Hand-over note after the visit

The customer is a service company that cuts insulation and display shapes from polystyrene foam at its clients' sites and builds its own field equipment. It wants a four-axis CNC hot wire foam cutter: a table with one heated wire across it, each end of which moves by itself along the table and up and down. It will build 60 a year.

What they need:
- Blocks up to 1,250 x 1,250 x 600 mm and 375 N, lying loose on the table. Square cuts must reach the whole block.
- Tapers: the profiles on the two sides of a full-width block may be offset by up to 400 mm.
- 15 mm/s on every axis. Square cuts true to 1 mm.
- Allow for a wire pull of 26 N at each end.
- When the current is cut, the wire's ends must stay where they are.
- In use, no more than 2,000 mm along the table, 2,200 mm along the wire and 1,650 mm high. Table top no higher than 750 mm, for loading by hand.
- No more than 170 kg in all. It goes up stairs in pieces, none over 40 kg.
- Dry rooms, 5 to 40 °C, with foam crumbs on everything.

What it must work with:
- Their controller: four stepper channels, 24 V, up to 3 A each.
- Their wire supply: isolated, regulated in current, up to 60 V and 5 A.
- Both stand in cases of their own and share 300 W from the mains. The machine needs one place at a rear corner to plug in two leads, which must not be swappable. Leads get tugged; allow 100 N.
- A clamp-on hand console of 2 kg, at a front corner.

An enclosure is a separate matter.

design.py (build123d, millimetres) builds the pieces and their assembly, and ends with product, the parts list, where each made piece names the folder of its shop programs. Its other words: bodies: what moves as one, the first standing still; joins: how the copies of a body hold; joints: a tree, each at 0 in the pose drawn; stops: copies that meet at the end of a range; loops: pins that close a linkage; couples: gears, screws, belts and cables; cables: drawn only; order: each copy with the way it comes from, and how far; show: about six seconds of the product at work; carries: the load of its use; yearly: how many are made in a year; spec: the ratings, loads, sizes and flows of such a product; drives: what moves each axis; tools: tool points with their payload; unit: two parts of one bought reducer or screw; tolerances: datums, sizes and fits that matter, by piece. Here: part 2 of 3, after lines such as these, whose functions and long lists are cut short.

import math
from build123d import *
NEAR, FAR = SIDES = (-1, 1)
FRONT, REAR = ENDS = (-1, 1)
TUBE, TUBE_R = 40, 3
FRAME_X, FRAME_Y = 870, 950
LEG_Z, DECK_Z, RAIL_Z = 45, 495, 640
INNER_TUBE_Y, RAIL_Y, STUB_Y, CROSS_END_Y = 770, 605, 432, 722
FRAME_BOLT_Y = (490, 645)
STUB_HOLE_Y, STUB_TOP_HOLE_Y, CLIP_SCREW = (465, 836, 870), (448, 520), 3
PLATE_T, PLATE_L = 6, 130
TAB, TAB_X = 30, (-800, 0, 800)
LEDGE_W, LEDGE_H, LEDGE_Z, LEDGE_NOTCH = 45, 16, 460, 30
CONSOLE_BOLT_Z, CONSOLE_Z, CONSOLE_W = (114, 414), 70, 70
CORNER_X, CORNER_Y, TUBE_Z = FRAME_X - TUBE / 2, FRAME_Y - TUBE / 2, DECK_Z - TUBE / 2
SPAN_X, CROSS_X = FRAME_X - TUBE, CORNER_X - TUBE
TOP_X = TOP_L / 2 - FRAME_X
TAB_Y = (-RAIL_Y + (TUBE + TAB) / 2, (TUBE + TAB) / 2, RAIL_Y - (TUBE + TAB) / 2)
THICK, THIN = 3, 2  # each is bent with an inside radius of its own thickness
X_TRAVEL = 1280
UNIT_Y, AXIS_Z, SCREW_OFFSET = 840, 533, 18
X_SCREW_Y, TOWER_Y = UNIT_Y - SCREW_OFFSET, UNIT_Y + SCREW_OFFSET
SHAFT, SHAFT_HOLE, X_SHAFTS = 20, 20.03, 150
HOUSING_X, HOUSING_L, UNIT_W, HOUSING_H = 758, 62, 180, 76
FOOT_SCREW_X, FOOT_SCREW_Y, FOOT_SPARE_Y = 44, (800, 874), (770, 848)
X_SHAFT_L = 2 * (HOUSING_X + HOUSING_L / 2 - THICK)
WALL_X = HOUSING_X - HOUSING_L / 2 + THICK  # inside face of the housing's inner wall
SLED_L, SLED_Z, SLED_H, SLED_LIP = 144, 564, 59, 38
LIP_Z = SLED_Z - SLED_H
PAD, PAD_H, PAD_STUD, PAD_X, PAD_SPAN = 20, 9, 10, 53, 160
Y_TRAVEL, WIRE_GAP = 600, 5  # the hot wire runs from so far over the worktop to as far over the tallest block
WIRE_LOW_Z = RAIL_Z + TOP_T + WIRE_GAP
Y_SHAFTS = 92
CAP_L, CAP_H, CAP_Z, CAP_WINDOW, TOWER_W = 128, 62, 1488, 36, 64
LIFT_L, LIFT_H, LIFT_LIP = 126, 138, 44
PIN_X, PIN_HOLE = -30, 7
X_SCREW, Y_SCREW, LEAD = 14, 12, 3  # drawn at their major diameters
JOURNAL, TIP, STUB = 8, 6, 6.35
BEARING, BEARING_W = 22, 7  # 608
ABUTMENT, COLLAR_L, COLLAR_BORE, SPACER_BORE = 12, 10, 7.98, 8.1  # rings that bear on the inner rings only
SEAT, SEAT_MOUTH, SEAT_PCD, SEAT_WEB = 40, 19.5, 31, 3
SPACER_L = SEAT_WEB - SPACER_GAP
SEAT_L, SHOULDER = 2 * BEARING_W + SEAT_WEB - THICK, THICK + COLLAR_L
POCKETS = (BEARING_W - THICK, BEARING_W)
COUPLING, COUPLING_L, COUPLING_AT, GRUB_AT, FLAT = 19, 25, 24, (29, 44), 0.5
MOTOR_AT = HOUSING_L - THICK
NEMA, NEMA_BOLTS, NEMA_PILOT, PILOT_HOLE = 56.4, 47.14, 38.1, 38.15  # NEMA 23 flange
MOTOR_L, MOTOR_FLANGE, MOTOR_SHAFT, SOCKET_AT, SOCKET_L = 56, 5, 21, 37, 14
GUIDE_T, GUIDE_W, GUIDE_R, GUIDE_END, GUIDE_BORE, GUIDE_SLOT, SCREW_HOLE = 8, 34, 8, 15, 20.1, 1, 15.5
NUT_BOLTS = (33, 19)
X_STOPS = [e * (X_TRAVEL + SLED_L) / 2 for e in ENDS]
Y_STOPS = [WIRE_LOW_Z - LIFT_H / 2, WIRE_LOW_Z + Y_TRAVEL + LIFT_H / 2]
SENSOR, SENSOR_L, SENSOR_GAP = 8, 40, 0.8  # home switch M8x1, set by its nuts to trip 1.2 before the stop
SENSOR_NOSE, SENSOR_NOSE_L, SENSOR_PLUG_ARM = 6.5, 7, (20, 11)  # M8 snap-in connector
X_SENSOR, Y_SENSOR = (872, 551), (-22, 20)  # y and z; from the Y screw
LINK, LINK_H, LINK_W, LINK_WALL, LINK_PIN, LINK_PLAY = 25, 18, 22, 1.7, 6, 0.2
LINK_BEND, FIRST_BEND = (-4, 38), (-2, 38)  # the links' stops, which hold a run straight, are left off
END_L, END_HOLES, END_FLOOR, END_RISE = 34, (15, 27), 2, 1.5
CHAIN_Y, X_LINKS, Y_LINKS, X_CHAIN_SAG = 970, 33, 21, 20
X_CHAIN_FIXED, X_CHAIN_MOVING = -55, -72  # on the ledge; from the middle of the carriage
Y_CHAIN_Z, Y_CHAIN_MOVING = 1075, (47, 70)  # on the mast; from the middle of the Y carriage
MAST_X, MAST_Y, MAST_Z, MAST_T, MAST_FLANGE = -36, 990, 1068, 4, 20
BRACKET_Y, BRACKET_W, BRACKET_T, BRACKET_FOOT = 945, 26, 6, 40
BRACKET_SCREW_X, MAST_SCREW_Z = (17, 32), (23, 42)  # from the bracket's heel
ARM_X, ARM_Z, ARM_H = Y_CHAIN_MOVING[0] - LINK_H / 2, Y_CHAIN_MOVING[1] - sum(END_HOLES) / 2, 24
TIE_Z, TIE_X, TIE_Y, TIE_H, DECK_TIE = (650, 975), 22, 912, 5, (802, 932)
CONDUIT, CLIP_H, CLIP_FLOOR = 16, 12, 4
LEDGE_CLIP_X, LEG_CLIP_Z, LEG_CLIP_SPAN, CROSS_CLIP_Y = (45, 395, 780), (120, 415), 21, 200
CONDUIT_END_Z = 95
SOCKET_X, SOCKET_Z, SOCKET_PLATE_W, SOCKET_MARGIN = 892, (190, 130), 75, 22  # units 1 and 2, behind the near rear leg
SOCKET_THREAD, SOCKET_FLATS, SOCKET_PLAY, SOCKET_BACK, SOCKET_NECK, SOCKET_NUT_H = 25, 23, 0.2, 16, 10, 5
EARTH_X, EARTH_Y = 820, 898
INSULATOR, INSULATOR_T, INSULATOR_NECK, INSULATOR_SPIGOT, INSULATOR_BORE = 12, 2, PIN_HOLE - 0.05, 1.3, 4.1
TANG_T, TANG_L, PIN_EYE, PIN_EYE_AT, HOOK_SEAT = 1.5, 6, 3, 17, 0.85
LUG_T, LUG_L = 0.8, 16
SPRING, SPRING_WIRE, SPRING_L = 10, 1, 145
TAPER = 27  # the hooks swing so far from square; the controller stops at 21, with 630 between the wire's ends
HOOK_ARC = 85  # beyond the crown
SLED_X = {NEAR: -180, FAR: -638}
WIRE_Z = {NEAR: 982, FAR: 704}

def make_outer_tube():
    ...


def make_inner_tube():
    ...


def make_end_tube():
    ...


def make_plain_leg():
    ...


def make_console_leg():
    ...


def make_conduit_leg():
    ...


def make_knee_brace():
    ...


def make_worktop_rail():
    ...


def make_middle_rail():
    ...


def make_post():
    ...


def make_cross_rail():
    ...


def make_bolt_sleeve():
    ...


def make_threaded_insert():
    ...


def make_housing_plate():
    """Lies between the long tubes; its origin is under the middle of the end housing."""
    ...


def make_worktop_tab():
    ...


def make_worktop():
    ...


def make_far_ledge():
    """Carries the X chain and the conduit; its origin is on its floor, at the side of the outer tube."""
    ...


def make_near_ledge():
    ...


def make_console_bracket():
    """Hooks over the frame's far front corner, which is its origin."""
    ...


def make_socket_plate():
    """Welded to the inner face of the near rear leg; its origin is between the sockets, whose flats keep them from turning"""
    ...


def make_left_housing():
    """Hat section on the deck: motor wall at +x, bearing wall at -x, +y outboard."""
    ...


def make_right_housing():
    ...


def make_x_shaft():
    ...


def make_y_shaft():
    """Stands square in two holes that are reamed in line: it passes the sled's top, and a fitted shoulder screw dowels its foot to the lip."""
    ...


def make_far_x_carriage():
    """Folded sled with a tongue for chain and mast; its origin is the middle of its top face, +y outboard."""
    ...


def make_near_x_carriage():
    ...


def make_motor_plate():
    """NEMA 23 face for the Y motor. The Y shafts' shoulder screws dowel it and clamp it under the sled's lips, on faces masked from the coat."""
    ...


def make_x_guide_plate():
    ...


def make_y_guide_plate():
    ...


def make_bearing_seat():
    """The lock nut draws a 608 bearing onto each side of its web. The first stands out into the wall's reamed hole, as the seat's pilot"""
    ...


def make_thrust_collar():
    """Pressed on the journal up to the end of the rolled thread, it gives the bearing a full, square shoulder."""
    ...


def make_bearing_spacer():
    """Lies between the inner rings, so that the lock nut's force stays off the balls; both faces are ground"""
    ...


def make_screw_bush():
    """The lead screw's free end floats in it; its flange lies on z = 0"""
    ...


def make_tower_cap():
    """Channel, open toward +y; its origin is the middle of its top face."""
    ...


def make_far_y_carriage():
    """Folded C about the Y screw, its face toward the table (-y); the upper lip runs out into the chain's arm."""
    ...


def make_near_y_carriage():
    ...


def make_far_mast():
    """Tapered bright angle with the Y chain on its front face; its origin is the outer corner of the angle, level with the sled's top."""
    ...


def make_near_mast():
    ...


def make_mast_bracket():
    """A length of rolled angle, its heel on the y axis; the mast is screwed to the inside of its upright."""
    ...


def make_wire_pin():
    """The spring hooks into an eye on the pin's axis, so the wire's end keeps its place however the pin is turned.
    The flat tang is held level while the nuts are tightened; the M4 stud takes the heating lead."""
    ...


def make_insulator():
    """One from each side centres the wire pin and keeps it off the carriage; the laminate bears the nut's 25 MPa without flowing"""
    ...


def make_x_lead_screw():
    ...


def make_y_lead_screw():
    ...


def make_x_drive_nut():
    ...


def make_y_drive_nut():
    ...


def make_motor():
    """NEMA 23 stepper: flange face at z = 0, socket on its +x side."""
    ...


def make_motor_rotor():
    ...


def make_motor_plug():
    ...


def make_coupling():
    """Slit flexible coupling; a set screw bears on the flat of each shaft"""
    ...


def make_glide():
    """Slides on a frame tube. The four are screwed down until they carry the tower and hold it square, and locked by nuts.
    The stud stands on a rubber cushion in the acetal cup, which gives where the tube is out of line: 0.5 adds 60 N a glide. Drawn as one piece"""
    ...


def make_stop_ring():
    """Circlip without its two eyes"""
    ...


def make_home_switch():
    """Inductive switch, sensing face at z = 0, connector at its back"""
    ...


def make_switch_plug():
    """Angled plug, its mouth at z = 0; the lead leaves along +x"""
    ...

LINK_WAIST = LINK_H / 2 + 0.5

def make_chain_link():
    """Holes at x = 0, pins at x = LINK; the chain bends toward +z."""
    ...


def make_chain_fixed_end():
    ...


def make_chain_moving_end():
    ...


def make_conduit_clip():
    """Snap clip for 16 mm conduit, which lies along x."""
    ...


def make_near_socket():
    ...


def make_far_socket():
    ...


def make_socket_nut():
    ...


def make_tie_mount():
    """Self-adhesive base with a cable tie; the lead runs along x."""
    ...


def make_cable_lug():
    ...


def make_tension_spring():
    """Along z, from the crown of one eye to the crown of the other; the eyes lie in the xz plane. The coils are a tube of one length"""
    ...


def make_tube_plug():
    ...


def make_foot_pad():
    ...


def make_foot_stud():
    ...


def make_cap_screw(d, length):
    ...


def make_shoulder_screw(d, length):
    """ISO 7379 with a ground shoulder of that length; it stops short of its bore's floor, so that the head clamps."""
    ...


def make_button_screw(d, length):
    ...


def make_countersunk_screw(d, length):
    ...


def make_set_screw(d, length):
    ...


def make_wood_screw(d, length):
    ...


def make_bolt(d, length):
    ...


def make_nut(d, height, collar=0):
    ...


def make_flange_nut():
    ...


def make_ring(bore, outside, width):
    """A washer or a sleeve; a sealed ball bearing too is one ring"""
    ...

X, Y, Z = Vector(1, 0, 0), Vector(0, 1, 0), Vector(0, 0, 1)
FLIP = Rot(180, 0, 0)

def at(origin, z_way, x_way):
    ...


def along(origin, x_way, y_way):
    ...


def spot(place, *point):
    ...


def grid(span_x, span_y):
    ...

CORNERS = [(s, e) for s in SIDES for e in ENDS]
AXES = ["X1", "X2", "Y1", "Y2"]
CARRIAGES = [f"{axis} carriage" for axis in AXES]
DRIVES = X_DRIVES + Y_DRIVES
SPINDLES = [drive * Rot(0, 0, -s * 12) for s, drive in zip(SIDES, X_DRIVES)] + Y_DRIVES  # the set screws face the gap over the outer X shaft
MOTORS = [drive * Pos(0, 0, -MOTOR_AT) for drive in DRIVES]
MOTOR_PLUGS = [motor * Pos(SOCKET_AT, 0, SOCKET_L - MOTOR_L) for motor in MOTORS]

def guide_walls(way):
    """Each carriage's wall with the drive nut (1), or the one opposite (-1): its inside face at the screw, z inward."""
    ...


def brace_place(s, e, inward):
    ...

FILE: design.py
# X homes at the rear, Y at the bottom
SWITCH_WALLS = ([at((WALL_X - THICK, s * X_SENSOR[0], X_SENSOR[1]), -X, s * Y) for s in SIDES]
                + [Pos(SLED_X[s] + Y_SENSOR[0], s * (TOWER_Y + Y_SENSOR[1]), SLED_Z) for s in SIDES])
HOME_ROOM = 2 * [WALL_X - THICK - (X_TRAVEL + SLED_L) / 2] + 2 * [WIRE_LOW_Z - LIFT_H / 2 - SLED_Z]
SWITCHES = [wall * Pos(0, 0, room - SENSOR_GAP) for wall, room in zip(SWITCH_WALLS, HOME_ROOM)]
SWITCH_PLUGS = [switch * Pos(0, 0, -SENSOR_L) for switch in SWITCHES]

PADS = [Pos(SLED_X[s], s * UNIT_Y, DECK_Z) * p for s in SIDES for p in grid(2 * PAD_X, PAD_SPAN)]
TABS = [Pos(x, y, RAIL_Z) * FLIP for y in TAB_Y for x in TAB_X]
FRAME_BOLTS = [at((e * FRAME_X, s * y, TUBE_Z), e * X, Z) for s, e in CORNERS for y in FRAME_BOLT_Y]
CONSOLE_BOLTS = [at((-CORNER_X, FRAME_Y + THICK, z), Y, Z) for z in CONSOLE_BOLT_Z]
POST_BOLTS = [Pos(e * CROSS_X, 0, DECK_Z - TUBE) * FLIP for e in ENDS]
FRAME_NUTS = [p * Pos(0, 0, -grip) * FLIP for bolts, grip in ((FRAME_BOLTS, 2 * TUBE), (CONSOLE_BOLTS, TUBE + THICK)) for p in bolts]
SLEEVES = [p * Pos(0, 0, -depth) for bolts, depth in ((FRAME_BOLTS, TUBE), (FRAME_BOLTS, 2 * TUBE), (CONSOLE_BOLTS, TUBE + THICK), (POST_BOLTS, TUBE)) for p in bolts]
WASHER_T = 2
CLIPS = [*[at((CORNER_X + e * LEG_CLIP_SPAN / 2, -FRAME_Y, z), -Y, Z) for z in LEG_CLIP_Z for e in ENDS],
         *[Pos(x, s * CHAIN_Y, LEDGE_Z) for s in SIDES for x in LEDGE_CLIP_X],
         *[at((FRAME_X, s * y, TUBE_Z), X, Y) for s in SIDES for y in STUB_HOLE_Y[1:2]],  # unit 2's conduit crosses behind the table
         *[at((SPAN_X, s * CROSS_CLIP_Y, TUBE_Z), X, Y) for s in SIDES]]
STOP_RINGS = ([at((x, s * (UNIT_Y - X_SHAFTS / 2), AXIS_Z), e * X, -Z) for s in SIDES for e, x in zip(ENDS, X_STOPS)]
              + [at((SLED_X[s] + Y_SHAFTS / 2, s * TOWER_Y, z), e * Z, X) for s in SIDES for e, z in zip(ENDS, Y_STOPS)])
BRACKETS = [Pos(SLED_X[s] + MAST_X - BRACKET_T, s * BRACKET_Y, SLED_Z) for s in SIDES]
BRACKET_SCREWS = [bracket * Pos(x, 0, BRACKET_T) for bracket in BRACKETS for x in BRACKET_SCREW_X]
TIES = [place for s in SIDES for place in (*[at((SLED_X[s] + MAST_X, s * CHAIN_Y, z), -X, Z) for z in TIE_Z], at((SLED_X[s] + TIE_X, s * TIE_Y, SLED_Z - THICK), -Z, Y),
                                           at((SLED_X[s] + ARM_X, s * TIE_Y, WIRE_Z[s] + ARM_Z), X, Y), at((DECK_TIE[0], s * DECK_TIE[1], DECK_Z), Z, Y))]
SOCKET_PLATE, *SOCKETS = [at((SOCKET_X, TUBE - FRAME_Y, z), Y, X) for z in (sum(SOCKET_Z) / 2, *SOCKET_Z)]
EARTHS = [at((EARTH_X, s * EARTH_Y, DECK_Z), Z, s * Y) for s in SIDES]
WIRE_FACES = [at((SLED_X[s] + PIN_X, s * (TOWER_Y - TOWER_W / 2), WIRE_Z[s]), -s * Y, Z) for s in SIDES]
M4_WASHER_T, M4_NUT_H, WAVE_T = 0.8, 3.2, 0.5
WIRE_STUDS = [at(spot(face, 0, 0, -THICK - INSULATOR_T), s * Y, X) for s, face in zip(SIDES, WIRE_FACES)]
WIRE_LUGS = [place * Pos(0, 0, M4_WASHER_T + WAVE_T + M4_NUT_H) for place in WIRE_STUDS]  # between two nuts, so that no plastic carries the contact's pressure
HOOKS = [spot(face, 0, 0, INSULATOR_T + PIN_EYE_AT + HOOK_SEAT) for face in WIRE_FACES]
WIRE_WAY = (HOOKS[1] - HOOKS[0]).normalized()
SPRINGS = [at(hook, -s * WIRE_WAY, Z - WIRE_WAY * WIRE_WAY.Z) for s, hook in zip(SIDES, HOOKS)]

# Each drag chain: origin at its fixed pin, x the way it starts, z the side that it bends to
CHAIN_PLANES = ([Plane((X_CHAIN_FIXED, s * CHAIN_Y, LEDGE_Z + END_RISE + LINK_H / 2), x_dir=-X, z_dir=Z) for s in SIDES]
                + [Plane((SLED_X[s] + MAST_X - END_RISE - LINK_H / 2, s * CHAIN_Y, Y_CHAIN_Z), x_dir=Z, z_dir=X) for s in SIDES])
CHAIN_STARTS = [plane.location for plane in CHAIN_PLANES[:2]] + [plane.location * FLIP for plane in CHAIN_PLANES[2:]]
CHAIN_ENDS = ([at((SLED_X[s] + X_CHAIN_MOVING, s * CHAIN_Y, SLED_Z + LINK_H / 2), -Z, X) for s in SIDES]
              + [at((SLED_X[s] + Y_CHAIN_MOVING[0], s * CHAIN_Y, WIRE_Z[s] + Y_CHAIN_MOVING[1]), -X, -Z) for s in SIDES])
CHAIN_LINKS = [X_LINKS, X_LINKS, Y_LINKS, Y_LINKS]


def link_headings(chain, moved=0):
    """The direction of each link, in degrees, when the chain's axis has moved so far: a straight, one even bend, and a straight back."""
    end, count, level = CHAIN_PLANES[chain].to_local_coords(CHAIN_ENDS[chain].position), CHAIN_LINKS[chain], chain < 2
    reach, rise = end.X + (-moved if level else moved), end.Z
    back = (count * LINK - reach - math.pi * rise / 2) / 2
    last = math.pi - level * min(0.08, X_CHAIN_SAG / max(back, 1))
    straight, radius = back + reach, rise / 2
    for _ in range(40):
        headings = [min(max(((k + 0.5) * LINK - straight) / radius, 0), last) for k in range(count)]
        short, low = reach - LINK * sum(map(math.cos, headings)), rise - LINK * sum(map(math.sin, headings))
        straight, radius = straight + short / 2 - math.pi * low / 4, radius + low / 2
    return [math.degrees(heading) for heading in headings]


def link_bends(chain, moved=0):
    headings = link_headings(chain, moved)
    return [b - a for a, b in zip([0, *headings], headings)]


def link_places(chain):
    places, place = [], CHAIN_PLANES[chain].location
    for bend in link_bends(chain):
        places.append(place * Rot(0, -bend, 0))
        place = places[-1] * Pos(LINK, 0, 0)
    return places


LINK_PLACES = [link_places(chain) for chain in range(4)]
CHAIN_SCREWS = [place for start, end in zip(CHAIN_STARTS, CHAIN_ENDS) for place in (
    *[start * Pos(-x, 0, END_FLOOR - END_RISE - LINK_H / 2) for x in END_HOLES],
    *[end * Pos(x, 0, LINK_H / 2 - END_FLOOR) * FLIP for x in END_HOLES])]

if __name__ == "__main__":
    outer_tube, inner_tube, end_tube, plain_leg, knee_brace = make_outer_tube(), make_inner_tube(), make_end_tube(), make_plain_leg(), make_knee_brace()
    worktop_rail, post, cross_rail, insert, sleeve = make_worktop_rail(), make_post(), make_cross_rail(), make_threaded_insert(), make_bolt_sleeve()
    housing_plate, worktop_tab, tube_plug, foot_pad, foot_stud = make_housing_plate(), make_worktop_tab(), make_tube_plug(), make_foot_pad(), make_foot_stud()
    left_housing, right_housing, x_shaft, y_shaft = make_left_housing(), make_right_housing(), make_x_shaft(), make_y_shaft()
    motor_plate, x_guide, y_guide, glide, tower_cap = make_motor_plate(), make_x_guide_plate(), make_y_guide_plate(), make_glide(), make_tower_cap()
    bearing_seat, screw_bush, x_lead_screw, y_lead_screw = make_bearing_seat(), make_screw_bush(), make_x_lead_screw(), make_y_lead_screw()
    x_drive_nut, y_drive_nut, thrust_collar, bearing_spacer = make_x_drive_nut(), make_y_drive_nut(), make_thrust_collar(), make_bearing_spacer()
    motor, rotor, motor_plug, switch_plug, coupling = make_motor(), make_motor_rotor(), make_motor_plug(), make_switch_plug(), make_coupling()
    home_switch, chain_link, fixed_end, moving_end = make_home_switch(), make_chain_link(), make_chain_fixed_end(), make_chain_moving_end()
    clip, socket_nut, tie_mount, lug, mast_bracket = make_conduit_clip(), make_socket_nut(), make_tie_mount(), make_cable_lug(), make_mast_bracket()
    wire_pin, insulator, spring, stop_ring = make_wire_pin(), make_insulator(), make_tension_spring(), make_stop_ring()
    bearing, washer = make_ring(JOURNAL, BEARING, BEARING_W), make_ring(10.5, 20, WASHER_T)
    m4_washer, wave_washer = make_ring(4.3, 9, M4_WASHER_T), make_ring(4.3, 9, WAVE_T)
    long_bolt, short_bolt, wood_screw = make_bolt(10, 100), make_bolt(10, 60), make_wood_screw(4, 16)
    m4_nut, m10_nut, foot_nut, switch_nut, lock_nut = make_nut(4, M4_NUT_H), make_nut(10, 8.4), make_nut(10, 5), make_nut(8, 4), make_nut(8, 6.8, 2.4)
    m4_lock_nut, m5_lock_nut, glide_nut, flange_nut = make_nut(4, M4_NUT_H, 1.8), make_nut(5, 4.7, 1.5), make_nut(5, 2.7), make_flange_nut()
    m6x16, m6x10, m5x16, m5x10 = (make_cap_screw(d, length) for d in (6, 5) for length in (16, 10))
    m4x20, m4x16, m4x10, m4x8 = (make_cap_screw(4, length) for length in (20, 16, 10, 8))
    m3x5, clip_screw, set_screw, tower_screw = make_button_screw(3, 5), make_countersunk_screw(CLIP_SCREW, 8), make_set_screw(4, 6), make_shoulder_screw(6, 12)

    assembly = Compound(children=[
        *[along((-CORNER_X, s * CORNER_Y, TUBE_Z), X, s * Y) * outer_tube for s in SIDES],  # Outer tube
        *[Pos(-SPAN_X, s * INNER_TUBE_Y, TUBE_Z) * inner_tube for s in SIDES],  # Inner tube
        *[along((e * CORNER_X, s * STUB_Y, TUBE_Z), s * Y, e * X) * end_tube for s, e in CORNERS],  # End tube
        *[at((s * CORNER_X, s * CORNER_Y, LEG_Z), s * Y, Z) * plain_leg for s in SIDES],  # Plain leg
        at((-CORNER_X, CORNER_Y, LEG_Z), Y, Z) * make_console_leg(),  # Console leg-1
        at((CORNER_X, -CORNER_Y, LEG_Z), -Y, Z) * make_conduit_leg(),  # Conduit leg-1
        *[brace_place(s, e, inward) * knee_brace for s, e in CORNERS for inward in (-e * X, -s * Y)],  # Knee brace
        *[along((-CORNER_X, s * RAIL_Y, RAIL_Z - TUBE / 2), X, Z) * worktop_rail for s in SIDES],  # Worktop rail
        along((-CROSS_X, 0, RAIL_Z - TUBE / 2), X, Z) * make_middle_rail(),  # Middle rail-1
        *[along((e * CORNER_X, s * RAIL_Y, DECK_Z), Z, e * X) * post for s, e in CORNERS],  # Post
        *[along((e * CROSS_X, 0, DECK_Z), Z, e * X) * post for e in ENDS],  # Post
        *[Pos(e * CORNER_X, s * CORNER_Y, LEG_Z) * insert for s, e in CORNERS],  # Threaded insert
        *[Pos(e * CROSS_X, 0, DECK_Z) * insert for e in ENDS],  # Threaded insert
        *[along((e * HOUSING_X, s * UNIT_Y, DECK_Z - PLATE_T / 2), e * X, s * Y) * housing_plate for s, e in CORNERS],  # Housing plate
        *[place * worktop_tab for place in TABS],  # Worktop tab
        Pos(0, -FRAME_Y, LEDGE_Z) * make_near_ledge(),  # Near ledge-1
        Pos(0, FRAME_Y, LEDGE_Z) * make_far_ledge(),  # Far ledge-1
        SOCKET_PLATE * make_socket_plate(),  # Socket plate-1
        *[at((e * CROSS_X, -CROSS_END_Y, TUBE_Z), Z, Y) * cross_rail for e in ENDS],  # Cross rail
        *[place * sleeve for place in SLEEVES],  # Bolt sleeve
        Pos(TOP_X, 0, RAIL_Z) * make_worktop(),  # Worktop-1
        Pos(-FRAME_X, FRAME_Y, DECK_Z) * make_console_bracket(),  # Console bracket-1
        *[at((e * x, s * y, TUBE_Z), way * s * Y, X) * tube_plug for x, y, way in ((CORNER_X, STUB_Y, -1), (CROSS_X, CROSS_END_Y, 1)) for s, e in CORNERS],  # Tube plug
        *[Pos(e * CORNER_X, s * CORNER_Y) * foot_pad for s, e in CORNERS],  # Foot pad
        *[Pos(e * CORNER_X, s * CORNER_Y) * foot_stud for s, e in CORNERS],  # Foot stud
        *[Pos(e * CORNER_X, s * CORNER_Y, LEG_Z) * FLIP * foot_nut for s, e in CORNERS],  # Foot nut
        *[place * Pos(0, 0, WASHER_T) * long_bolt for place in FRAME_BOLTS],  # Frame bolt
        *[place * Pos(0, 0, WASHER_T) * short_bolt for place in CONSOLE_BOLTS + POST_BOLTS],  # Short bolt
        *[place * washer for place in FRAME_BOLTS + CONSOLE_BOLTS + POST_BOLTS],  # Bolt washer
        *[place * washer for place in FRAME_NUTS],  # Nut washer
        *[place * Pos(0, 0, WASHER_T) * m10_nut for place in FRAME_NUTS],  # Frame nut
        *[place * Pos(0, 0, PLATE_T) * wood_screw for place in TABS],  # Worktop screw

        *[at((s * HOUSING_X, s * UNIT_Y, DECK_Z), Z, s * X) * left_housing for s in SIDES],  # Left housing
        *[at((-s * HOUSING_X, s * UNIT_Y, DECK_Z), Z, -s * X) * right_housing for s in SIDES],  # Right housing
        *[Pos(e * HOUSING_X + f * FOOT_SCREW_X, s * y, DECK_Z + THICK) * m6x10 for s, e in CORNERS for f in ENDS for y in FOOT_SCREW_Y],  # Housing screw
        *[at((-X_SHAFT_L / 2, s * UNIT_Y + e * X_SHAFTS / 2, AXIS_Z), X, -Z) * x_shaft for s, e in CORNERS],  # X shaft
        *[at((e * (X_SHAFT_L / 2 + THICK), s * UNIT_Y + f * X_SHAFTS / 2, AXIS_Z), e * X, Z) * m6x16 for s, e in CORNERS for f in ENDS],  # X shaft screw
        Pos(SLED_X[NEAR], -UNIT_Y, SLED_Z) * make_near_x_carriage(),  # Near X carriage-1
        Pos(SLED_X[FAR], UNIT_Y, SLED_Z) * make_far_x_carriage(),  # Far X carriage-1
        *[at((SLED_X[s] + e * (SLED_L / 2 - THICK - GUIDE_T / 2), s * UNIT_Y, AXIS_Z), X, s * Y) * x_guide for s, e in CORNERS],  # X guide plate
        *[place * glide for place in PADS],  # Glide
        *[place * Pos(0, 0, LIP_Z + THICK - DECK_Z) * glide_nut for place in PADS],  # Glide nut
        *[Pos(SLED_X[s], s * TOWER_Y, LIP_Z - THICK) * motor_plate for s in SIDES],  # Motor plate
        *[Pos(SLED_X[s] + e * Y_SHAFTS / 2, s * TOWER_Y, LIP_Z + THICK) * y_shaft for s, e in CORNERS],  # Y shaft
        *[Pos(SLED_X[s] + e * Y_SHAFTS / 2, s * TOWER_Y, LIP_Z - THICK) * FLIP * tower_screw for s, e in CORNERS],  # Tower screw
        *[Pos(SLED_X[s] + e * Y_SHAFTS / 2, s * TOWER_Y, CAP_Z) * m6x16 for s, e in CORNERS],  # Cap screw
        *[at((SLED_X[s], s * TOWER_Y, CAP_Z), Z, s * X) * tower_cap for s in SIDES],  # Tower cap
        Pos(SLED_X[NEAR], -TOWER_Y, WIRE_Z[NEAR]) * make_near_y_carriage(),  # Near Y carriage-1
        Pos(SLED_X[FAR], TOWER_Y, WIRE_Z[FAR]) * make_far_y_carriage(),  # Far Y carriage-1
        *[Pos(SLED_X[s], s * TOWER_Y, WIRE_Z[s] + e * (LIFT_H / 2 - THICK - GUIDE_T / 2)) * y_guide for s, e in CORNERS],  # Y guide plate

        *[place * x_lead_screw for place in SPINDLES[:2]],  # X lead screw
        *[place * y_lead_screw for place in SPINDLES[2:]],  # Y lead screw
        *[wall * Pos(0, 0, GUIDE_T) * x_drive_nut for wall in guide_walls(1)[:2]],  # X drive nut
        *[wall * Pos(0, 0, GUIDE_T) * y_drive_nut for wall in guide_walls(1)[2:]],  # Y drive nut
        *[wall * p * Pos(0, 0, -THICK) * FLIP * m4x16 for wall in guide_walls(1) for p in grid(*NUT_BOLTS)],  # Flange screw
        *[wall * p * Pos(0, 0, -THICK) * FLIP * m4x20 for wall in guide_walls(-1) for p in grid(*NUT_BOLTS)],  # Guide screw
        *[wall * p * Pos(0, 0, GUIDE_T) * flange_nut for wall in guide_walls(-1) for p in grid(*NUT_BOLTS)],  # Guide nut
        *[place * Pos(0, 0, THICK) * thrust_collar for place in SPINDLES],  # Thrust collar
        *[place * bearing_seat for place in DRIVES],  # Bearing seat
        *[place * Pos(0, 0, z) * bearing for place in DRIVES for z in (THICK - BEARING_W, -SEAT_L)],  # Bearing
        *[place * Pos(0, 0, -POCKETS[0] - SPACER_L) * bearing_spacer for place in SPINDLES],  # Bearing spacer
        *[place * Rot(0, 0, 120 * k) * Pos(SEAT_PCD / 2, 0, THICK) * m4x10 for place in DRIVES for k in range(3)],  # Seat screw
        *[place * Pos(0, 0, -SEAT_L) * FLIP * lock_nut for place in SPINDLES],  # Lock nut
        *[place * Pos(0, 0, -COUPLING_AT) * coupling for place in SPINDLES],  # Coupling
        *[place * at((STUB / 2 - FLAT + 6, 0, -z), X, Z) * set_screw for place in SPINDLES for z in GRUB_AT],  # Set screw
        *[place * motor for place in MOTORS],  # Motor
        *[place * Pos(0, 0, -MOTOR_AT) * rotor for place in SPINDLES],  # Motor rotor
        *[place * p * Pos(0, 0, -MOTOR_FLANGE) * FLIP * m5x16 for place in MOTORS for p in grid(NEMA_BOLTS, NEMA_BOLTS)],  # Motor screw
        *[place * p * Pos(0, 0, THICK) * m5_lock_nut for place in MOTORS for p in grid(NEMA_BOLTS, NEMA_BOLTS)],  # Motor nut
        *[place * motor_plug for place in MOTOR_PLUGS],  # Motor plug
        *[at((THICK - WALL_X, s * X_SCREW_Y, AXIS_Z), -X, Z) * screw_bush for s in SIDES],  # Screw bush
        *[Pos(SLED_X[s], s * TOWER_Y, CAP_Z - CAP_H) * screw_bush for s in SIDES],  # Screw bush
        *[place * stop_ring for place in STOP_RINGS],  # Stop ring
        *[place * home_switch for place in SWITCHES],  # Home switch
        *[place * p * switch_nut for place in SWITCH_WALLS for p in (Pos(), Pos(0, 0, -THICK) * FLIP)],  # Switch nut
        *[place * switch_plug for place in SWITCH_PLUGS],  # Switch plug

        Pos(SLED_X[NEAR] + MAST_X, -MAST_Y, SLED_Z) * make_near_mast(),  # Near mast-1
        Pos(SLED_X[FAR] + MAST_X, MAST_Y, SLED_Z) * make_far_mast(),  # Far mast-1
        *[place * mast_bracket for place in BRACKETS],  # Mast bracket
        *[place * at((BRACKET_T + MAST_T, 0, z), X, Z) * m5x10 for place in BRACKETS for z in MAST_SCREW_Z],  # Mast screw
        *[place * m5x16 for place in BRACKET_SCREWS],  # Bracket screw
        *[place * Pos(0, 0, -BRACKET_T - THICK) * FLIP * m5_lock_nut for place in BRACKET_SCREWS],  # Bracket nut
        *[place * tie_mount for place in TIES],  # Tie mount
        *[place * fixed_end for place in CHAIN_STARTS],  # Chain fixed end
        *[place * moving_end for place in CHAIN_ENDS],  # Chain moving end
        *[place * chain_link for places in LINK_PLACES for place in places],  # Chain link
        *[place * m3x5 for place in CHAIN_SCREWS],  # Chain screw
        *[place * clip for place in CLIPS],  # Conduit clip
        *[place * Pos(0, 0, CLIP_FLOOR) * clip_screw for place in CLIPS],  # Clip screw
        SOCKETS[0] * make_near_socket(),  # Near socket-1
        SOCKETS[1] * make_far_socket(),  # Far socket-1
        *[place * Pos(0, 0, THICK) * socket_nut for place in SOCKETS],  # Socket nut

        *[face * p * insulator for face in WIRE_FACES for p in (FLIP, Pos(0, 0, -THICK))],  # Insulator
        *[face * Pos(0, 0, INSULATOR_T) * wire_pin for face in WIRE_FACES],  # Wire pin
        *[place * m4_washer for place in WIRE_STUDS],  # Pin washer
        *[place * Pos(0, 0, M4_WASHER_T) * wave_washer for place in WIRE_STUDS],  # Pin spring washer
        *[place * Pos(0, 0, M4_WASHER_T + WAVE_T) * m4_nut for place in WIRE_STUDS],  # Pin nut
        *[place * lug for place in WIRE_LUGS],  # Heating lug
        *[place * Pos(0, 0, LUG_T) * m4_lock_nut for place in WIRE_LUGS],  # Lug nut
        *[place * spring for place in SPRINGS],  # Tension spring
        *[place * lug for place in EARTHS],  # Earth lug
        *[place * Pos(0, 0, LUG_T) * wave_washer for place in EARTHS],  # Earth washer
        *[place * Pos(0, 0, LUG_T + WAVE_T) * m4x8 for place in EARTHS],  # Earth screw
    ])


# ---------------------------------------------------------------- the product
# u counts the units (0 near, 1 far) and a the axes (X1, X2, Y1, Y2).

HAND = ["Near", "Far"]
LEGS = ["Plain leg-1", "Conduit leg-1", "Console leg-1", "Plain leg-2"]
SLIDES = [f"{hand} {axis} carriage-1" for axis in "XY" for hand in HAND]
STOP_SHAFTS = ["X shaft-2", "X shaft-3", "Y shaft-2", "Y shaft-4"]
SLEEVED = [*[f"End tube-{k // 2 + 1}" for k in range(8)], *[f"Cross rail-{k // 2 % 2 + 1}" for k in range(8)], *2 * ["Console leg-1"], "Cross rail-1", "Cross rail-2"]
FRONT_HOUSINGS, REAR_HOUSINGS = ["Left housing-1", "Right housing-2"], ["Right housing-1", "Left housing-2"]
LEAD_SCREWS = ["X lead screw-1", "X lead screw-2", "Y lead screw-1", "Y lead screw-2"]
DRIVE_NUTS = ["X drive nut-1", "X drive nut-2", "Y drive nut-1", "Y drive nut-2"]
STUD_STACK = ["Pin washer", "Pin spring washer", "Pin nut", "Heating lug", "Lug nut"]
BASES = ["frame", "frame", *CARRIAGES[:2]]
WAYS = [X, X, Z, Z]
RANGES = ([[-X_TRAVEL / 2 - SLED_X[s], X_TRAVEL / 2 - SLED_X[s]] for s in SIDES]
          + [[WIRE_LOW_Z - WIRE_Z[s], WIRE_LOW_Z + Y_TRAVEL - WIRE_Z[s]] for s in SIDES])


def of(piece, block, count=1):
    """The names of one block of a piece's copies."""
    return [f"{piece}-{block * count + k + 1}" for k in range(count)]


def one(piece, index):
    return f"{piece}-{index + 1}"


def kit(block, counts):
    return [name for piece, count in counts.items() for name in of(piece, block, count)]


def sleeves_in(*tubes):
    return [one("Bolt sleeve", k) for k, tube in enumerate(SLEEVED) if tube in tubes]


def link_name(a, k):
    return one("Chain link", sum(CHAIN_LINKS[:a]) + k)


def link_body(a, k):
    return f"{AXES[a]} chain {k + 1}" if k >= 0 else BASES[a]


def bodies():
    out = {"frame": ["Worktop-1"]}
    for u in range(2):
        a = u + 2
        rider = {"Flange screw": 4, "Guide screw": 4, "Guide nut": 4, "Chain moving end": 1}
        *on_sled, on_arm, _ = of("Tie mount", u, 5)
        out[CARRIAGES[u]] = [
            SLIDES[u], DRIVE_NUTS[u], f"{HAND[u]} mast-1", *kit(u, rider), *of("Chain screw", 2 * u + 1, 2), *of("Chain screw", 2 * a, 2), *on_sled,
            *kit(u, {"X guide plate": 2, "Glide": 4, "Glide nut": 4, "Motor plate": 1, "Y shaft": 2, "Tower screw": 2, "Cap screw": 2, "Tower cap": 1,
                     "Mast bracket": 1, "Mast screw": 2, "Bracket screw": 2, "Bracket nut": 2}),
            *kit(a, {"Bearing seat": 1, "Bearing": 2, "Seat screw": 3, "Motor": 1, "Motor screw": 4, "Motor nut": 4, "Motor plug": 1, "Screw bush": 1,
                     "Home switch": 1, "Switch nut": 2, "Switch plug": 1, "Stop ring": 2, "Chain fixed end": 1})]
        out[CARRIAGES[a]] = [SLIDES[a], DRIVE_NUTS[a], *kit(a, rider), *of("Chain screw", 2 * a + 1, 2), on_arm,
                             *kit(u, {"Y guide plate": 2, "Insulator": 2, "Wire pin": 1}), *[one(piece, u) for piece in STUD_STACK]]
        out[f"spring {u + 1}"] = of("Tension spring", u)
    for a, axis in enumerate(AXES):
        out[f"{axis} screw"] = [LEAD_SCREWS[a], *kit(a, {"Thrust collar": 1, "Bearing spacer": 1, "Lock nut": 1, "Coupling": 1, "Set screw": 2, "Motor rotor": 1})]
    return out | {link_body(a, k): [link_name(a, k)] for a in range(4) for k in range(CHAIN_LINKS[a])}


def joins():
    welds = [(one("Bolt sleeve", k), tube) for k, tube in enumerate(SLEEVED)]  # MIG; the ledges are stitched, and seams under other pieces are ground flush; no bead is drawn
    for c, leg in enumerate(LEGS):
        outer, inner, rail = (one(piece, c // 2) for piece in ("Outer tube", "Inner tube", "Worktop rail"))
        end, plate, upright = (one(piece, c) for piece in ("End tube", "Housing plate", "Post"))
        long_brace, end_brace = of("Knee brace", c, 2)
        welds += [(end, outer), (inner, end), (plate, outer), (plate, inner), (leg, outer), (leg, end), (one("Threaded insert", c), leg),
                  (long_brace, leg), (long_brace, outer), (end_brace, leg), (end_brace, end), (upright, end), (rail, upright)]
    for u in range(2):
        welds += [(f"{HAND[u]} ledge-1", one("Outer tube", u)), (one("Post", 4 + u), "Middle rail-1"), (one("Threaded insert", 4 + u), one("Post", 4 + u))]
    for row, rail in enumerate(("Worktop rail-1", "Middle rail-1", "Worktop rail-2")):
        welds += [(tab, rail) for tab in of("Worktop tab", row, 3)]
    welds.append(("Socket plate-1", "Conduit leg-1"))
    return [*[[*pair, "weld"] for pair in welds],
            *[[one("Tube plug", c), one("End tube", c), "press"] for c in range(4)],
            *[[one("Tube plug", 4 + c), one("Cross rail", c % 2), "press"] for c in range(4)],
            *[[one("Screw bush", a), seat, "press"] for a, seat in enumerate(FRONT_HOUSINGS + of("Tower cap", 0, 2))],
            *[[one("Thrust collar", a), screw, "press"] for a, screw in enumerate(LEAD_SCREWS)],
            *[[one(plug, a), one(device, a), "press"] for plug, device in (("Motor plug", "Motor"), ("Switch plug", "Home switch")) for a in range(4)],  # plugged in and latched
            *[[ring, shaft, "snap"] for a, shaft in enumerate(STOP_SHAFTS) for ring in of("Stop ring", a, 2)],
            *[[mount, base, "glue"] for u in range(2) for mount, base in zip(of("Tie mount", u, 5), [*2 * [f"{HAND[u]} mast-1"], SLIDES[u], SLIDES[u + 2], one("Outer tube", u)])]]


def joints():
    slides = [{"name": axis, "type": "slide", "on": BASES[a], "moves": CARRIAGES[a], "at": guide_walls(1)[a].position, "axis": WAYS[a], "range": RANGES[a]}
              for a, axis in enumerate(AXES)]
    screws = [{"name": f"{axis} screw", "type": "hinge", "on": BASES[a], "moves": f"{axis} screw", "at": DRIVES[a].position, "axis": WAYS[a]}
              for a, axis in enumerate(AXES)]
    square = hook_angles([0, SLED_X[NEAR] - SLED_X[FAR], 0, WIRE_Z[NEAR] - WIRE_Z[FAR]])
    swing = {name: [round(angle) - TAPER, round(angle) + TAPER] for name, angle in square.items()}
    hooks = [{"name": f"hook {u + 1}", "type": "ball", "on": CARRIAGES[u + 2], "moves": f"spring {u + 1}", "at": HOOKS[u], "axis": Y,
              "range": swing | {"turn": [-5, 5]}, "slack": True, "holds_by": "load"} for u in range(2)]  # a hook in a hole, aimed and stretched by the wire's pull
    links = [{"name": link_body(a, k), "type": "hinge", "on": link_body(a, k - 1), "moves": link_body(a, k), "at": place.position, "axis": -CHAIN_PLANES[a].y_dir,
              "range": [round(limit - bend, 2) for limit in (LINK_BEND if k else FIRST_BEND)], "limp": True}
             for a in range(4) for k, (place, bend) in enumerate(zip(LINK_PLACES[a], link_bends(a)))]
    return slides + screws + hooks + links


def put(names, way=None, travel=40):
    step = {"put": [names] if isinstance(names, str) else names}
    return step | {"from": way, "travel": travel} if way is not None else step


def group(name, steps, way=None, travel=40):
    return [{"group": name, "steps": steps}, put(f"@{name}", way, travel)]

def side_frame_steps(u):
    out, legs = SIDES[u] * Y, LEGS[2 * u:2 * u + 2]
    return [put(of("Outer tube", u)), put(of("End tube", u, 2), -out, 60), put(of("Inner tube", u), Z, 60), put(of("Housing plate", u, 2), Z),
            put(legs, -Z), put(of("Threaded insert", u, 2), -Z), *[put(brace, -Z, 500) for brace in of("Knee brace", u, 4)], put(f"{HAND[u]} ledge-1", out),
            put(of("Post", u, 2), Z), put(of("Worktop rail", u), Z, 60), put(of("Worktop tab", 2 * u, 3), -out),
            put(sleeves_in(*of("End tube", u, 2)), X, 50), *[put(sleeve, out, 50) for sleeve in sleeves_in(*legs)],
            *[put("Socket plate-1", -out) for leg in legs if leg == "Conduit leg-1"]]


def table_steps():
    steps = [{"group": f"side frame {u + 1}", "steps": side_frame_steps(u)} for u in range(2)]
    steps += [{"group": "middle support", "steps": [put("Middle rail-1"), put(of("Post", 2, 2), -Z, 60), put(of("Threaded insert", 2, 2), -Z), put(of("Worktop tab", 1, 3), Y)]},
              put("@side frame 1")]
    for rail in of("Cross rail", 0, 2):
        *level, upright = sleeves_in(rail)
        steps += group(f"welded {rail.lower()}", [put(rail), put(level, X, 50), put(upright, Z, 50)], Y, 320)
    steps.append(put("@side frame 2", Y, 320))
    for c, (s, e) in enumerate(CORNERS):
        steps += [put(of("Bolt washer", c, 2), e * X), put(of("Frame bolt", c, 2), e * X, 110), put(of("Nut washer", c, 2), -e * X), put(of("Frame nut", c, 2), -e * X),
                  put(of("Tube plug", c), -s * Y, 20), {"put": of("Tube plug", 4 + c), "path": [s * Y * 15, Z * 60]},
                  *group(f"foot {c + 1}", [put(of("Foot stud", c) + of("Foot pad", c)), put(of("Foot nut", c), Z, 50)], -Z)]
    return steps + [put("@middle support", Z), put(of("Bolt washer", 5, 2), -Z), put(of("Short bolt", 1, 2), -Z, 70),
                    put("Console bracket-1", Y), put(of("Bolt washer", 4, 2), Y), put(of("Short bolt", 0, 2), Y, 70),
                    *[{"put": of(piece, 4, 2), "path": [-Y * 20, -X * 50]} for piece in ("Nut washer", "Frame nut")]]


def bearing_steps(a, back, side):
    """The seat comes in from the open side. The first bearing, pushed through the wall, centres it before it is screwed on."""
    return [put(of("Bearing seat", a), side, 140), put(of("Bearing", 2 * a), -back), put(of("Seat screw", a, 3), -back)]


def screw_steps(a, back, way, travel):
    return group(f"{AXES[a]} screw with collar", [put(LEAD_SCREWS[a]), put(of("Thrust collar", a), back, 60)], way, travel)


def coupling_steps(a, back):
    return [put(name, back, 70) for name in (one("Bearing spacer", a), one("Bearing", 2 * a + 1), one("Lock nut", a), one("Coupling", a))]


def switch_steps(a, back, side):
    front, behind = of("Switch nut", a, 2)
    return [put(of("Home switch", a), -back, 50), put(front, -back), {"put": [behind], "path": [back * 33, side * 90]},
            {"put": of("Switch plug", a), "path": [back * (SENSOR_NOSE_L + 2), side * 90]}]


def motor_steps(a, back, side):
    key = spot(SPINDLES[a], 1, 0, 0) - SPINDLES[a].position
    return [put(of("Motor", a) + of("Motor rotor", a), back), put(of("Motor screw", a, 4), back, 70), {"put": of("Motor nut", a, 4), "path": [-back * 9, side * 140]},
            put(of("Set screw", a, 2), key, 130), put(of("Motor plug", a), -back, 12)]


def guide_steps(a, plates, back, side):
    """Guide plates and drive nut go in from the carriage's open side; back points out of the wall that carries the nut."""
    return [put(plates, side, 200), put(DRIVE_NUTS[a], side, 140), put(of("Flange screw", a, 4), back), put(of("Guide screw", a, 4), -back),
            {"put": of("Guide nut", a, 4), "path": [back * 12, side * 140]}]


def tower_steps(u):
    a, out = u + 2, SIDES[u] * Y
    outer, inner = of("Insulator", u, 2)
    *on_mast, in_sled, on_arm, _ = of("Tie mount", u, 5)
    lift = [put(f"{HAND[u]} Y carriage-1"), *guide_steps(a, of("Y guide plate", u, 2), -Z, -X),
            put(outer, -out), put(inner, out, 80), put(of("Wire pin", u), -out), *[put(of(piece, u), out, 80) for piece in STUD_STACK], put(on_arm, X)]
    return [put(f"{HAND[u]} X carriage-1"), *bearing_steps(a, -Z, -out), *guide_steps(u, of("X guide plate", u, 2), X, -out),
            put(of("Glide", u, 4), -Z), *[{"put": [nut], "path": [Z * 8, s * Y * 30]} for nut, s in zip(of("Glide nut", u, 4), 2 * SIDES)],
            *switch_steps(a, -Z, out), *screw_steps(a, -Z, Z, 60), *coupling_steps(a, -Z),
            put(of("Y shaft", u, 2), Z, 80), put(of("Motor plate", u), -Z), put(of("Tower screw", u, 2), -Z), *motor_steps(a, -Z, -out),
            put(of("Stop ring", 2 * a), Z, 950), *group(f"{AXES[a]} slide", lift, Z, 950), put(of("Stop ring", 2 * a + 1), Z, 200),
            *group(f"cap {u + 1}", [put(of("Tower cap", u)), put(of("Screw bush", a), -Z)], Z, 80), put(of("Cap screw", u, 2), Z),
            put(of("Mast bracket", u), Z), put(of("Bracket screw", u, 2), Z, 60), {"put": [*of("Bracket nut", u, 2), in_sled], "path": [-Z * 10, out * 100]},
            put(f"{HAND[u]} mast-1", out, 110), put(of("Mast screw", u, 2), X), put(on_mast, -X)]


def unit_steps(u):
    out = SIDES[u] * Y
    rear = [put(REAR_HOUSINGS[u]), *bearing_steps(u, X, -out)]
    unit = [*tower_steps(u), put(of("X shaft", u, 2), X, X_SHAFT_L), *screw_steps(u, X, X, X_SHAFT_L),
            *[put(ring, e * X, 100) for e, ring in zip(ENDS, of("Stop ring", u, 2))],
            *group(f"rear housing {u + 1}", rear, X, 100), put(of("X shaft screw", 2 * u + 1, 2), X), *coupling_steps(u, X)]
    return [*group(f"front housing {u + 1}", [put(FRONT_HOUSINGS[u]), put(of("Screw bush", u), X)], Z), put(of("Housing screw", 2 * u, 4), Z, 90),
            {"group": f"unit {u + 1}", "steps": unit}, {"put": [f"@unit {u + 1}"], "path": [X * (HOUSING_L + 3), Z * 220]},
            put(of("X shaft screw", 2 * u, 2), -X), put(of("Housing screw", 2 * u + 1, 4), Z, 90), *motor_steps(u, X, -out),
            *switch_steps(u, X, out), *[put(of(piece, u), Z) for piece in ("Earth lug", "Earth washer", "Earth screw")], put(of("Tie mount", u, 5)[-1], Z)]


def clip_steps():
    return [*[put(one(piece, k), Plane(place).z_dir) for k, place in enumerate(CLIPS) for piece in ("Conduit clip", "Clip screw")],
            put([f"{hand} socket-1" for hand in HAND], -Y), put(of("Socket nut", 0, 2), Y)]


def spring_step(u):
    """The spring is held upright, its hook led through the hollow head into the cross hole, and then it is swung down into line."""
    eye = spot(SPRINGS[u], 0, 0, (SPRING - SPRING_WIRE) / 2)
    return {"put": of("Tension spring", u), "turn": {"at": eye, "axis": Plane(SPRINGS[u]).y_dir, "angle": HOOK_ARC}, "path": [-Z * 1.3, -SIDES[u] * Y * 30]}


def chain_steps(a):
    """The end brackets are screwed on, and the chain is snapped in between them as one length, here link by link"""
    start, way = Plane(CHAIN_STARTS[a]).z_dir, CHAIN_PLANES[a].z_dir
    return [put(of("Chain fixed end", a), start, 30), put(of("Chain screw", 2 * a, 2), start, 30),
            put(of("Chain moving end", a), CHAIN_PLANES[a].x_dir, 40), put(of("Chain screw", 2 * a + 1, 2), way, 30),
            *[{"put": [link_name(a, k)], "in_place": "opened"} for k in range(CHAIN_LINKS[a])]]


def through_chain(a, offset):
    """A cable's way through a drag chain, offset along y from its middle."""
    stations = [(BASES[a], CHAIN_PLANES[a].location, -END_L), *[(link_body(a, k), place, LINK / 2) for k, place in enumerate(LINK_PLACES[a])], (CARRIAGES[a], CHAIN_ENDS[a], LINK_WAIST)]
    return [[body, spot(place, x, 0, 0) + Y * offset, spot(place, 1, 0, 0) - place.position] for body, place, x in stations]


def cables(u):
    s, a = SIDES[u], u + 2
    out, ledge_z = s * Y, LEDGE_Z + CLIP_H
    mouth_x, branch_x, leg_x = LEDGE_CLIP_X[0] - 25, LEDGE_CLIP_X[-1] + 10, CORNER_X + s * LEG_CLIP_SPAN / 2

    def frame(x, y, z, way):
        return ["frame", Vector(x, s * y, z), way.normalized()]

    def sled(x, y, z, way):
        return [CARRIAGES[u], Vector(SLED_X[s] + x, s * y, z), way.normalized()]

    def lift(x, y, z, way):
        return [CARRIAGES[a], Vector(SLED_X[s] + x, s * y, WIRE_Z[s] + z), way.normalized()]

    def to_sled(offset):
        return [*tail, *conduit[:-1], frame(mouth_x, CHAIN_Y + 0.8 * offset, ledge_z, -X), *through_chain(u, s * offset)]

    def behind(x, y):
        return ["frame", Vector(x + CLIP_H, y, TUBE_Z), Y]

    def switch_plug(body, place):
        return [body, spot(place, SENSOR_PLUG_ARM[0], 0, -SENSOR_PLUG_ARM[1]), -Plane(place).x_dir]

    # From the socket the leads hang in a loop and enter the conduit's foot; as a bundle they are drawn on one line
    back, bend = spot(SOCKETS[u], 0, 0, -SOCKET_BACK), (26, 19)[u]
    tail = [["frame", back, -Y], ["frame", back - (Y + Z) * bend, -Z], ["frame", Vector(SOCKET_X, back.Y - bend, CONDUIT_END_Z), -Z]]
    trunk = [["frame", Vector(leg_x, -FRAME_Y - CLIP_H, z), Z] for z in (CONDUIT_END_Z, LEG_CLIP_Z[1] + 8)]
    across = trunk[0][1] - tail[-1][1]
    tail.append(["frame", tail[-1][1] + (across - Z * across.length) / 2, across.normalized()])
    if s == FAR:
        crossing = [(FRAME_X, STUB_HOLE_Y[1] + 20), (FRAME_X, STUB_HOLE_Y[1] - 20), (FRAME_X + 8, FRAME_BOLT_Y[1]), (FRAME_X + 6, STUB_Y), (SPAN_X, CROSS_CLIP_Y + 20)]
        trunk += [frame(FRAME_X + 3, -FRAME_Y - 8, 451, X + Y * 0.45 + Z), frame(FRAME_X + 21, 22 - FRAME_Y, 469, Y + X * 0.1 + Z * 0.2),
                  *[behind(x, -y) for x, y in crossing], *[behind(x, y) for x, y in reversed(crossing)],
                  behind(FRAME_X + 9, FRAME_Y - 30), frame(SPAN_X + 11, CHAIN_Y, ledge_z, -X)]
    else:
        trunk.append(frame(leg_x - 15, CHAIN_Y - 4, ledge_z - 14, Z - X + out * 0.25))
    conduit = [*trunk, frame(branch_x, CHAIN_Y, ledge_z, -X), frame(mouth_x, CHAIN_Y, ledge_z, -X)]  # slit and corrugated, it bends to R30; three leads leave it at the rear housing
    x_motor = [*tail, *trunk, frame(809, 965, 485, Z - X * 0.5 - out * 0.4), frame(DECK_TIE[0], DECK_TIE[1] + 10, DECK_Z + TIE_H, -out), frame(DECK_TIE[0], DECK_TIE[1] - 4, DECK_Z + TIE_H, -out),
               frame(801, 880, AXIS_Z, -out), ["frame", spot(MOTOR_PLUGS[u], 0, 0, 10), X]]
    x_switch = [*tail, *trunk, frame(792, 962, DECK_Z - 5, Z - X * 0.7 - out * 0.3), frame(770, 940, 541, Z - out - X * 0.3), switch_plug("frame", SWITCH_PLUGS[u])]
    earth = [*tail, *trunk, frame(EARTH_X, 964, 486, Z - out * 0.3), frame(EARTH_X, 946, DECK_Z + 4, -out), ["frame", spot(EARTHS[u], LUG_L, 0, 2.2), -out]]
    # The Y leads leave the chain straight under the mast, and curve round the tongue's rear edge into the sled's open side
    chain_z, tie_z = SLED_Z + LINK_H / 2, SLED_Z - THICK - TIE_H
    y_motor = [*to_sled(-4), sled(-12, CHAIN_Y - 4, chain_z, X), sled(TIE_X, 928, tie_z, -out), sled(TIE_X, TIE_Y - 1, tie_z, -out), sled(TIE_X, 893, 538, -Z),
               sled(0, TOWER_Y + SOCKET_AT, 485, -Z), [CARRIAGES[u], spot(MOTOR_PLUGS[a], 0, 0, 10), -Z]]
    y_switch = [*to_sled(1), sled(-8, CHAIN_Y + 1, chain_z, X), sled(10, 964, 557, X * 0.5 - out - Z), sled(13, 935, 549, -out), sled(13, 900, 549, -out),
                switch_plug(CARRIAGES[u], SWITCH_PLUGS[a])]
    heating = [*to_sled(5), *[sled(MAST_X - TIE_H, CHAIN_Y, z, Z) for z in (SLED_Z + 35, TIE_Z[1] + 10)], *through_chain(a, 0),
               lift(Y_CHAIN_MOVING[0], CHAIN_Y, 36, -Z), lift(45, 955, 24, -out), lift(ARM_X + TIE_H, TIE_Y + 8, ARM_Z, -out), lift(ARM_X + TIE_H, TIE_Y - 8, ARM_Z, -out),
               lift(40, 886, 43, -out - Z * 0.7 - X * 0.5), lift(23, 865, 20, -out - Z - X * 0.3), lift(12, 840, 2, -X - out * 0.4), [CARRIAGES[a], spot(WIRE_LUGS[u], LUG_L, 0, 2.2), -X]]
    return [{"d": d, "finish": finish, "through": way} for d, finish, way in (
        (CONDUIT, CONDUIT_GREY, conduit), (5, "black rubber", x_motor), (3, "black rubber", x_switch), (3, "black rubber", earth),
        (5, "black rubber", y_motor), (3, "black rubber", y_switch), (3, "black rubber", heating))]


CHORD, CAMBER, CUT_STEPS, APPROACH_STEPS = {NEAR: 420, FAR: 660}, 0.16, 26, 9
NOSE = {NEAR: (-430, 770), FAR: (-620, 770)}


def hook_angles(moved):
    """Tilt and lean that keep the springs in line with the wire."""
    way = (HOOKS[1] - HOOKS[0] + Vector(moved[1] - moved[0], 0, moved[3] - moved[2])).normalized()
    level = math.sqrt(1 - WIRE_WAY.X ** 2 - way.Z ** 2)
    return {"tilt": math.degrees(math.atan2(way.X, way.Y) - math.atan2(WIRE_WAY.X, level)), "lean": math.degrees(math.atan2(WIRE_WAY.Z, WIRE_WAY.Y) - math.atan2(way.Z, level))}


def show():
    def on_wing(share, side):
        thickness = 2.6 * (math.sqrt(share + 0.02) - math.sqrt(0.02)) * (1 - share)
        return ([NOSE[s][0] + CHORD[s] * share - SLED_X[s] for s in SIDES] + [NOSE[s][1] + side * CAMBER * CHORD[s] * thickness - WIRE_Z[s] for s in SIDES])

    poses = [[v * (k + 1) / APPROACH_STEPS for v in on_wing(0, 0)] for k in range(APPROACH_STEPS)]
    poses += [on_wing((k + 1) / CUT_STEPS, 1.4) for k in range(CUT_STEPS)] + [on_wing(k / CUT_STEPS, -0.6) for k in reversed(range(CUT_STEPS))]
    steps, before = [], {}
    for moved in poses:
        values = dict(zip(AXES, moved)) | {f"hook {u + 1}.{name}": angle for u in range(2) for name, angle in hook_angles(moved).items()}
        for a in range(4):
            values |= {link_body(a, k): now - drawn for k, (now, drawn) in enumerate(zip(link_bends(a, moved[a]), link_bends(a))) if 0 < k < CHAIN_LINKS[a] - 1}
        values = {name: round(value, 3) for name, value in values.items()}
        steps.append({"move": {name: value for name, value in values.items() if before.get(name) != value}, "seconds": 0.12, "steady": True})
        before = values
    return steps


FRAME_GREY, ANTHRACITE, CONDUIT_GREY = "#55585d paint", "#45474b paint", "#46484c plastic"
X_SCREW_SET, Y_SCREW_SET = (f"rolled trapezoidal lead screw Tr{d}x{LEAD} with machined ends and flanged brass nut" for d in (X_SCREW, Y_SCREW))
STEPPER = "NEMA 23 stepper motor 1.8 deg, 2.8 A, 1.2 N m, 56 long"
DRAG_CHAIN = "drag chain 15 x 15 inside, pitch 25, R40, with snap-open crossbars and end brackets"
LEVELLING_FOOT = "levelling foot M10 x 55, pad 38"
PANEL_SOCKET = "M23 panel socket, 16 poles of 8 A and 3 of 10 A, crimp contacts, rear mounting"


def made(material, finish, *names):
    return {name: {"folder": name.lower().replace(" ", "_"), "material": material, "finish": finish} for name in names}


def standard(size, *names):
    return {name: {"bought": size, "finish": "zinc steel"} for name in names}


def unit(name, material, finish, grams, *threads):
    return {"bought": name, "material": material, "finish": finish, "grams": grams} | ({"threads": list(threads)} if threads else {})


def thread(male, d, pitch, start, end):
    return {"male": male, "d": d, "pitch": pitch, "from": start, "to": end}


JOURNAL_THREAD = thread(True, JOURNAL, 1.25, (0, 0, 1 - SEAT_L), (0, 0, -COUPLING_AT))
FLANGE_THREADS = [thread(False, 4, 0.7, p.position, spot(p, 0, 0, 8)) for p in grid(*NUT_BOLTS)]
NECK_THREAD = thread(True, SOCKET_THREAD, 1.5, (0, 0, 0), (0, 0, SOCKET_NECK))
WEB_FACE_R, SPACER_FACE_R = (SEAT_MOUTH + BEARING) / 4, (SPACER_BORE + ABUTMENT) / 4

product = {
    "name": "Four-axis CNC hot wire foam cutter",
    "yearly": 60,
    "pieces": {
        **made("mild steel S235", FRAME_GREY, "Outer tube", "Inner tube", "End tube", "Plain leg", "Console leg", "Conduit leg", "Knee brace", "Worktop rail", "Middle rail",
               "Post", "Cross rail", "Bolt sleeve", "Threaded insert", "Housing plate", "Worktop tab", "Near ledge", "Far ledge", "Socket plate"),
        **made("structural steel S355", ANTHRACITE, "Left housing", "Right housing", "Near X carriage", "Far X carriage", "Motor plate", "Tower cap", "Near Y carriage", "Far Y carriage",
               "Mast bracket"),
        **made("MDF", "#a2a2a6 paint", "Worktop"),
        **made("structural steel S355", "zinc steel", "Near mast", "Far mast"),
        **made("stainless steel 304", "stainless steel", "Console bracket"),
        **made("hardened shaft steel", "chrome", "X shaft", "Y shaft"),
        **made("acetal (POM)", "black plastic", "X guide plate", "Y guide plate"),
        **made("free-cutting steel 11SMnPb30", "blackened steel", "Bearing seat", "Thrust collar", "Bearing spacer"),
        **made("phosphor bronze", "bronze", "Screw bush"),
        **made("brass C360", "nickel", "Wire pin"),
        **made("phenolic laminate", "black plastic", "Insulator"),
        "X lead screw": unit(X_SCREW_SET, "steel C45", "steel", 1400, JOURNAL_THREAD),
        "Y lead screw": unit(Y_SCREW_SET, "steel C45", "steel", 600, JOURNAL_THREAD),
        "X drive nut": unit(X_SCREW_SET, "brass C360", "brass", 108, *FLANGE_THREADS),
        "Y drive nut": unit(Y_SCREW_SET, "brass C360", "brass", 115, *FLANGE_THREADS),
        "Motor": unit(STEPPER, "steel", "#5a5c60 paint", 680),
        "Motor rotor": unit(STEPPER, "steel", "steel", 18),
        "Motor plug": unit("keyed plug, 4 poles, 5 A", "PA6", "black plastic", 4),
        "Coupling": unit("flexible slit coupling 19 x 25, bores 6.35, 1.5 N m", "aluminium 7075-T6", "aluminium", 16,
                         *[thread(False, 4, 0.7, (COUPLING / 2, 0, COUPLING_AT - z), (STUB / 2, 0, COUPLING_AT - z)) for z in GRUB_AT]),
        "Home switch": unit("inductive proximity sensor M8x1, 24 V, 2 mm, with three-pole M8 connector", "stainless steel 304", "stainless steel", 15, thread(True, SENSOR, 1, (0, 0, 0), (0, 0, -SENSOR_L))),
        "Switch plug": unit("keyed angled snap-in plug M8, 3 poles, 3 A", "PA6", "black plastic", 2),
        "Chain link": unit(DRAG_CHAIN, "PA6-GF30", "#333437 plastic", 3.5),
        "Chain fixed end": unit(DRAG_CHAIN, "PA6-GF30", "#333437 plastic", 6),
        "Chain moving end": unit(DRAG_CHAIN, "PA6-GF30", "#333437 plastic", 6),
        "Glide": unit("adjustable cushioned glide, acetal pad 20 on a steel stud M5 x 10, 120 N/mm", "acetal (POM)", "white plastic", 6, thread(True, 5, 0.8, (0, 0, PAD_H), (0, 0, PAD_H + PAD_STUD))),
        "Guide nut": unit("flanged nylon-insert lock nut M4, DIN 6926", "steel", "zinc steel", 1.5, thread(False, 4, 0.7, (0, 0, 0), (0, 0, 5.8))),
        "Tower screw": unit("fitted shoulder screw ISO 7379, 8 h8 x 12, M6", "steel", "blackened steel", 12, thread(True, 6, 1, (0, 0, -12), (0, 0, -23))),
        "Conduit clip": unit("snap clip for 16 mm conduit", "PA6", "white plastic", 3),
        "Near socket": unit(f"{PANEL_SOCKET}, key at 0 deg", "zinc", "nickel", 45, NECK_THREAD),
        "Far socket": unit(f"{PANEL_SOCKET}, key at 80 deg", "zinc", "nickel", 45, NECK_THREAD),
        "Socket nut": unit("counter nut M25 x 1.5", "brass C360", "nickel", 12, thread(False, SOCKET_THREAD, 1.5, (0, 0, 0), (0, 0, SOCKET_NUT_H))),
        "Tie mount": unit("self-adhesive cable tie mount 19 x 19", "PA6", "black plastic", 1),
        "Heating lug": unit("ring terminal M4, 1.5 mm2", "copper", "tin", 1),
        "Earth lug": unit("ring terminal M4, 1.5 mm2, for earth", "copper", "tin", 1),
        "Tension spring": unit("nickel-plated music wire extension spring 1 x 10, free length 83, 6 N initial tension, 0.21 N/mm", "spring steel", "nickel", 12),
        "Tube plug": unit("ribbed plug for 40 x 40 tube", "LDPE", "#333437 plastic", 6),
        "Foot pad": unit(LEVELLING_FOOT, "PA6", "black plastic", 13),
        "Foot stud": unit(LEVELLING_FOOT, "steel", "zinc steel", 45, thread(True, 10, 1.5, (0, 0, 21), (0, 0, 76))),
        "Stop ring": unit("circlip DIN 471 20 x 1.2", "stainless spring steel 301", "stainless steel", 1.5),
        "Bearing": {"bought": "BEARING 608"},
        **standard("ISO4017 M10x100", "Frame bolt"),
        **standard("ISO4017 M10x60", "Short bolt"),
        **standard("ISO7089 M10", "Bolt washer", "Nut washer"),
        **standard("ISO4032 M10", "Frame nut"),
        **standard("ISO4035 M10", "Foot nut"),
        **standard("ISO7040 M8", "Lock nut"),
        **standard("ISO4035 M8x1", "Switch nut"),
        **standard("ISO7040 M5", "Motor nut", "Bracket nut"),
        **standard("ISO4035 M5", "Glide nut"),
        **standard("ISO10511 M4", "Lug nut"),
        **standard("ISO4032 M4", "Pin nut"),
        **standard("ISO7089 M4", "Pin washer"),
        **standard("DIN137 M4", "Earth washer", "Pin spring washer"),
        # On the motion units, each screw without a lock nut is set in medium thread locker
        **standard("ISO4762 M6x16", "X shaft screw", "Cap screw"),
        **standard("ISO4762 M6x10", "Housing screw"),
        **standard("ISO4762 M5x16", "Motor screw", "Bracket screw"),
        **standard("ISO4762 M5x10", "Mast screw"),
        **standard("ISO4762 M4x20", "Guide screw"),
        **standard("ISO4762 M4x16", "Flange screw"),
        **standard("ISO4762 M4x10", "Seat screw"),
        **standard("ISO4762 M4x8", "Earth screw"),
        **standard("ISO7380 M3x5", "Chain screw"),
        **standard("ISO10642 M3x8", "Clip screw"),
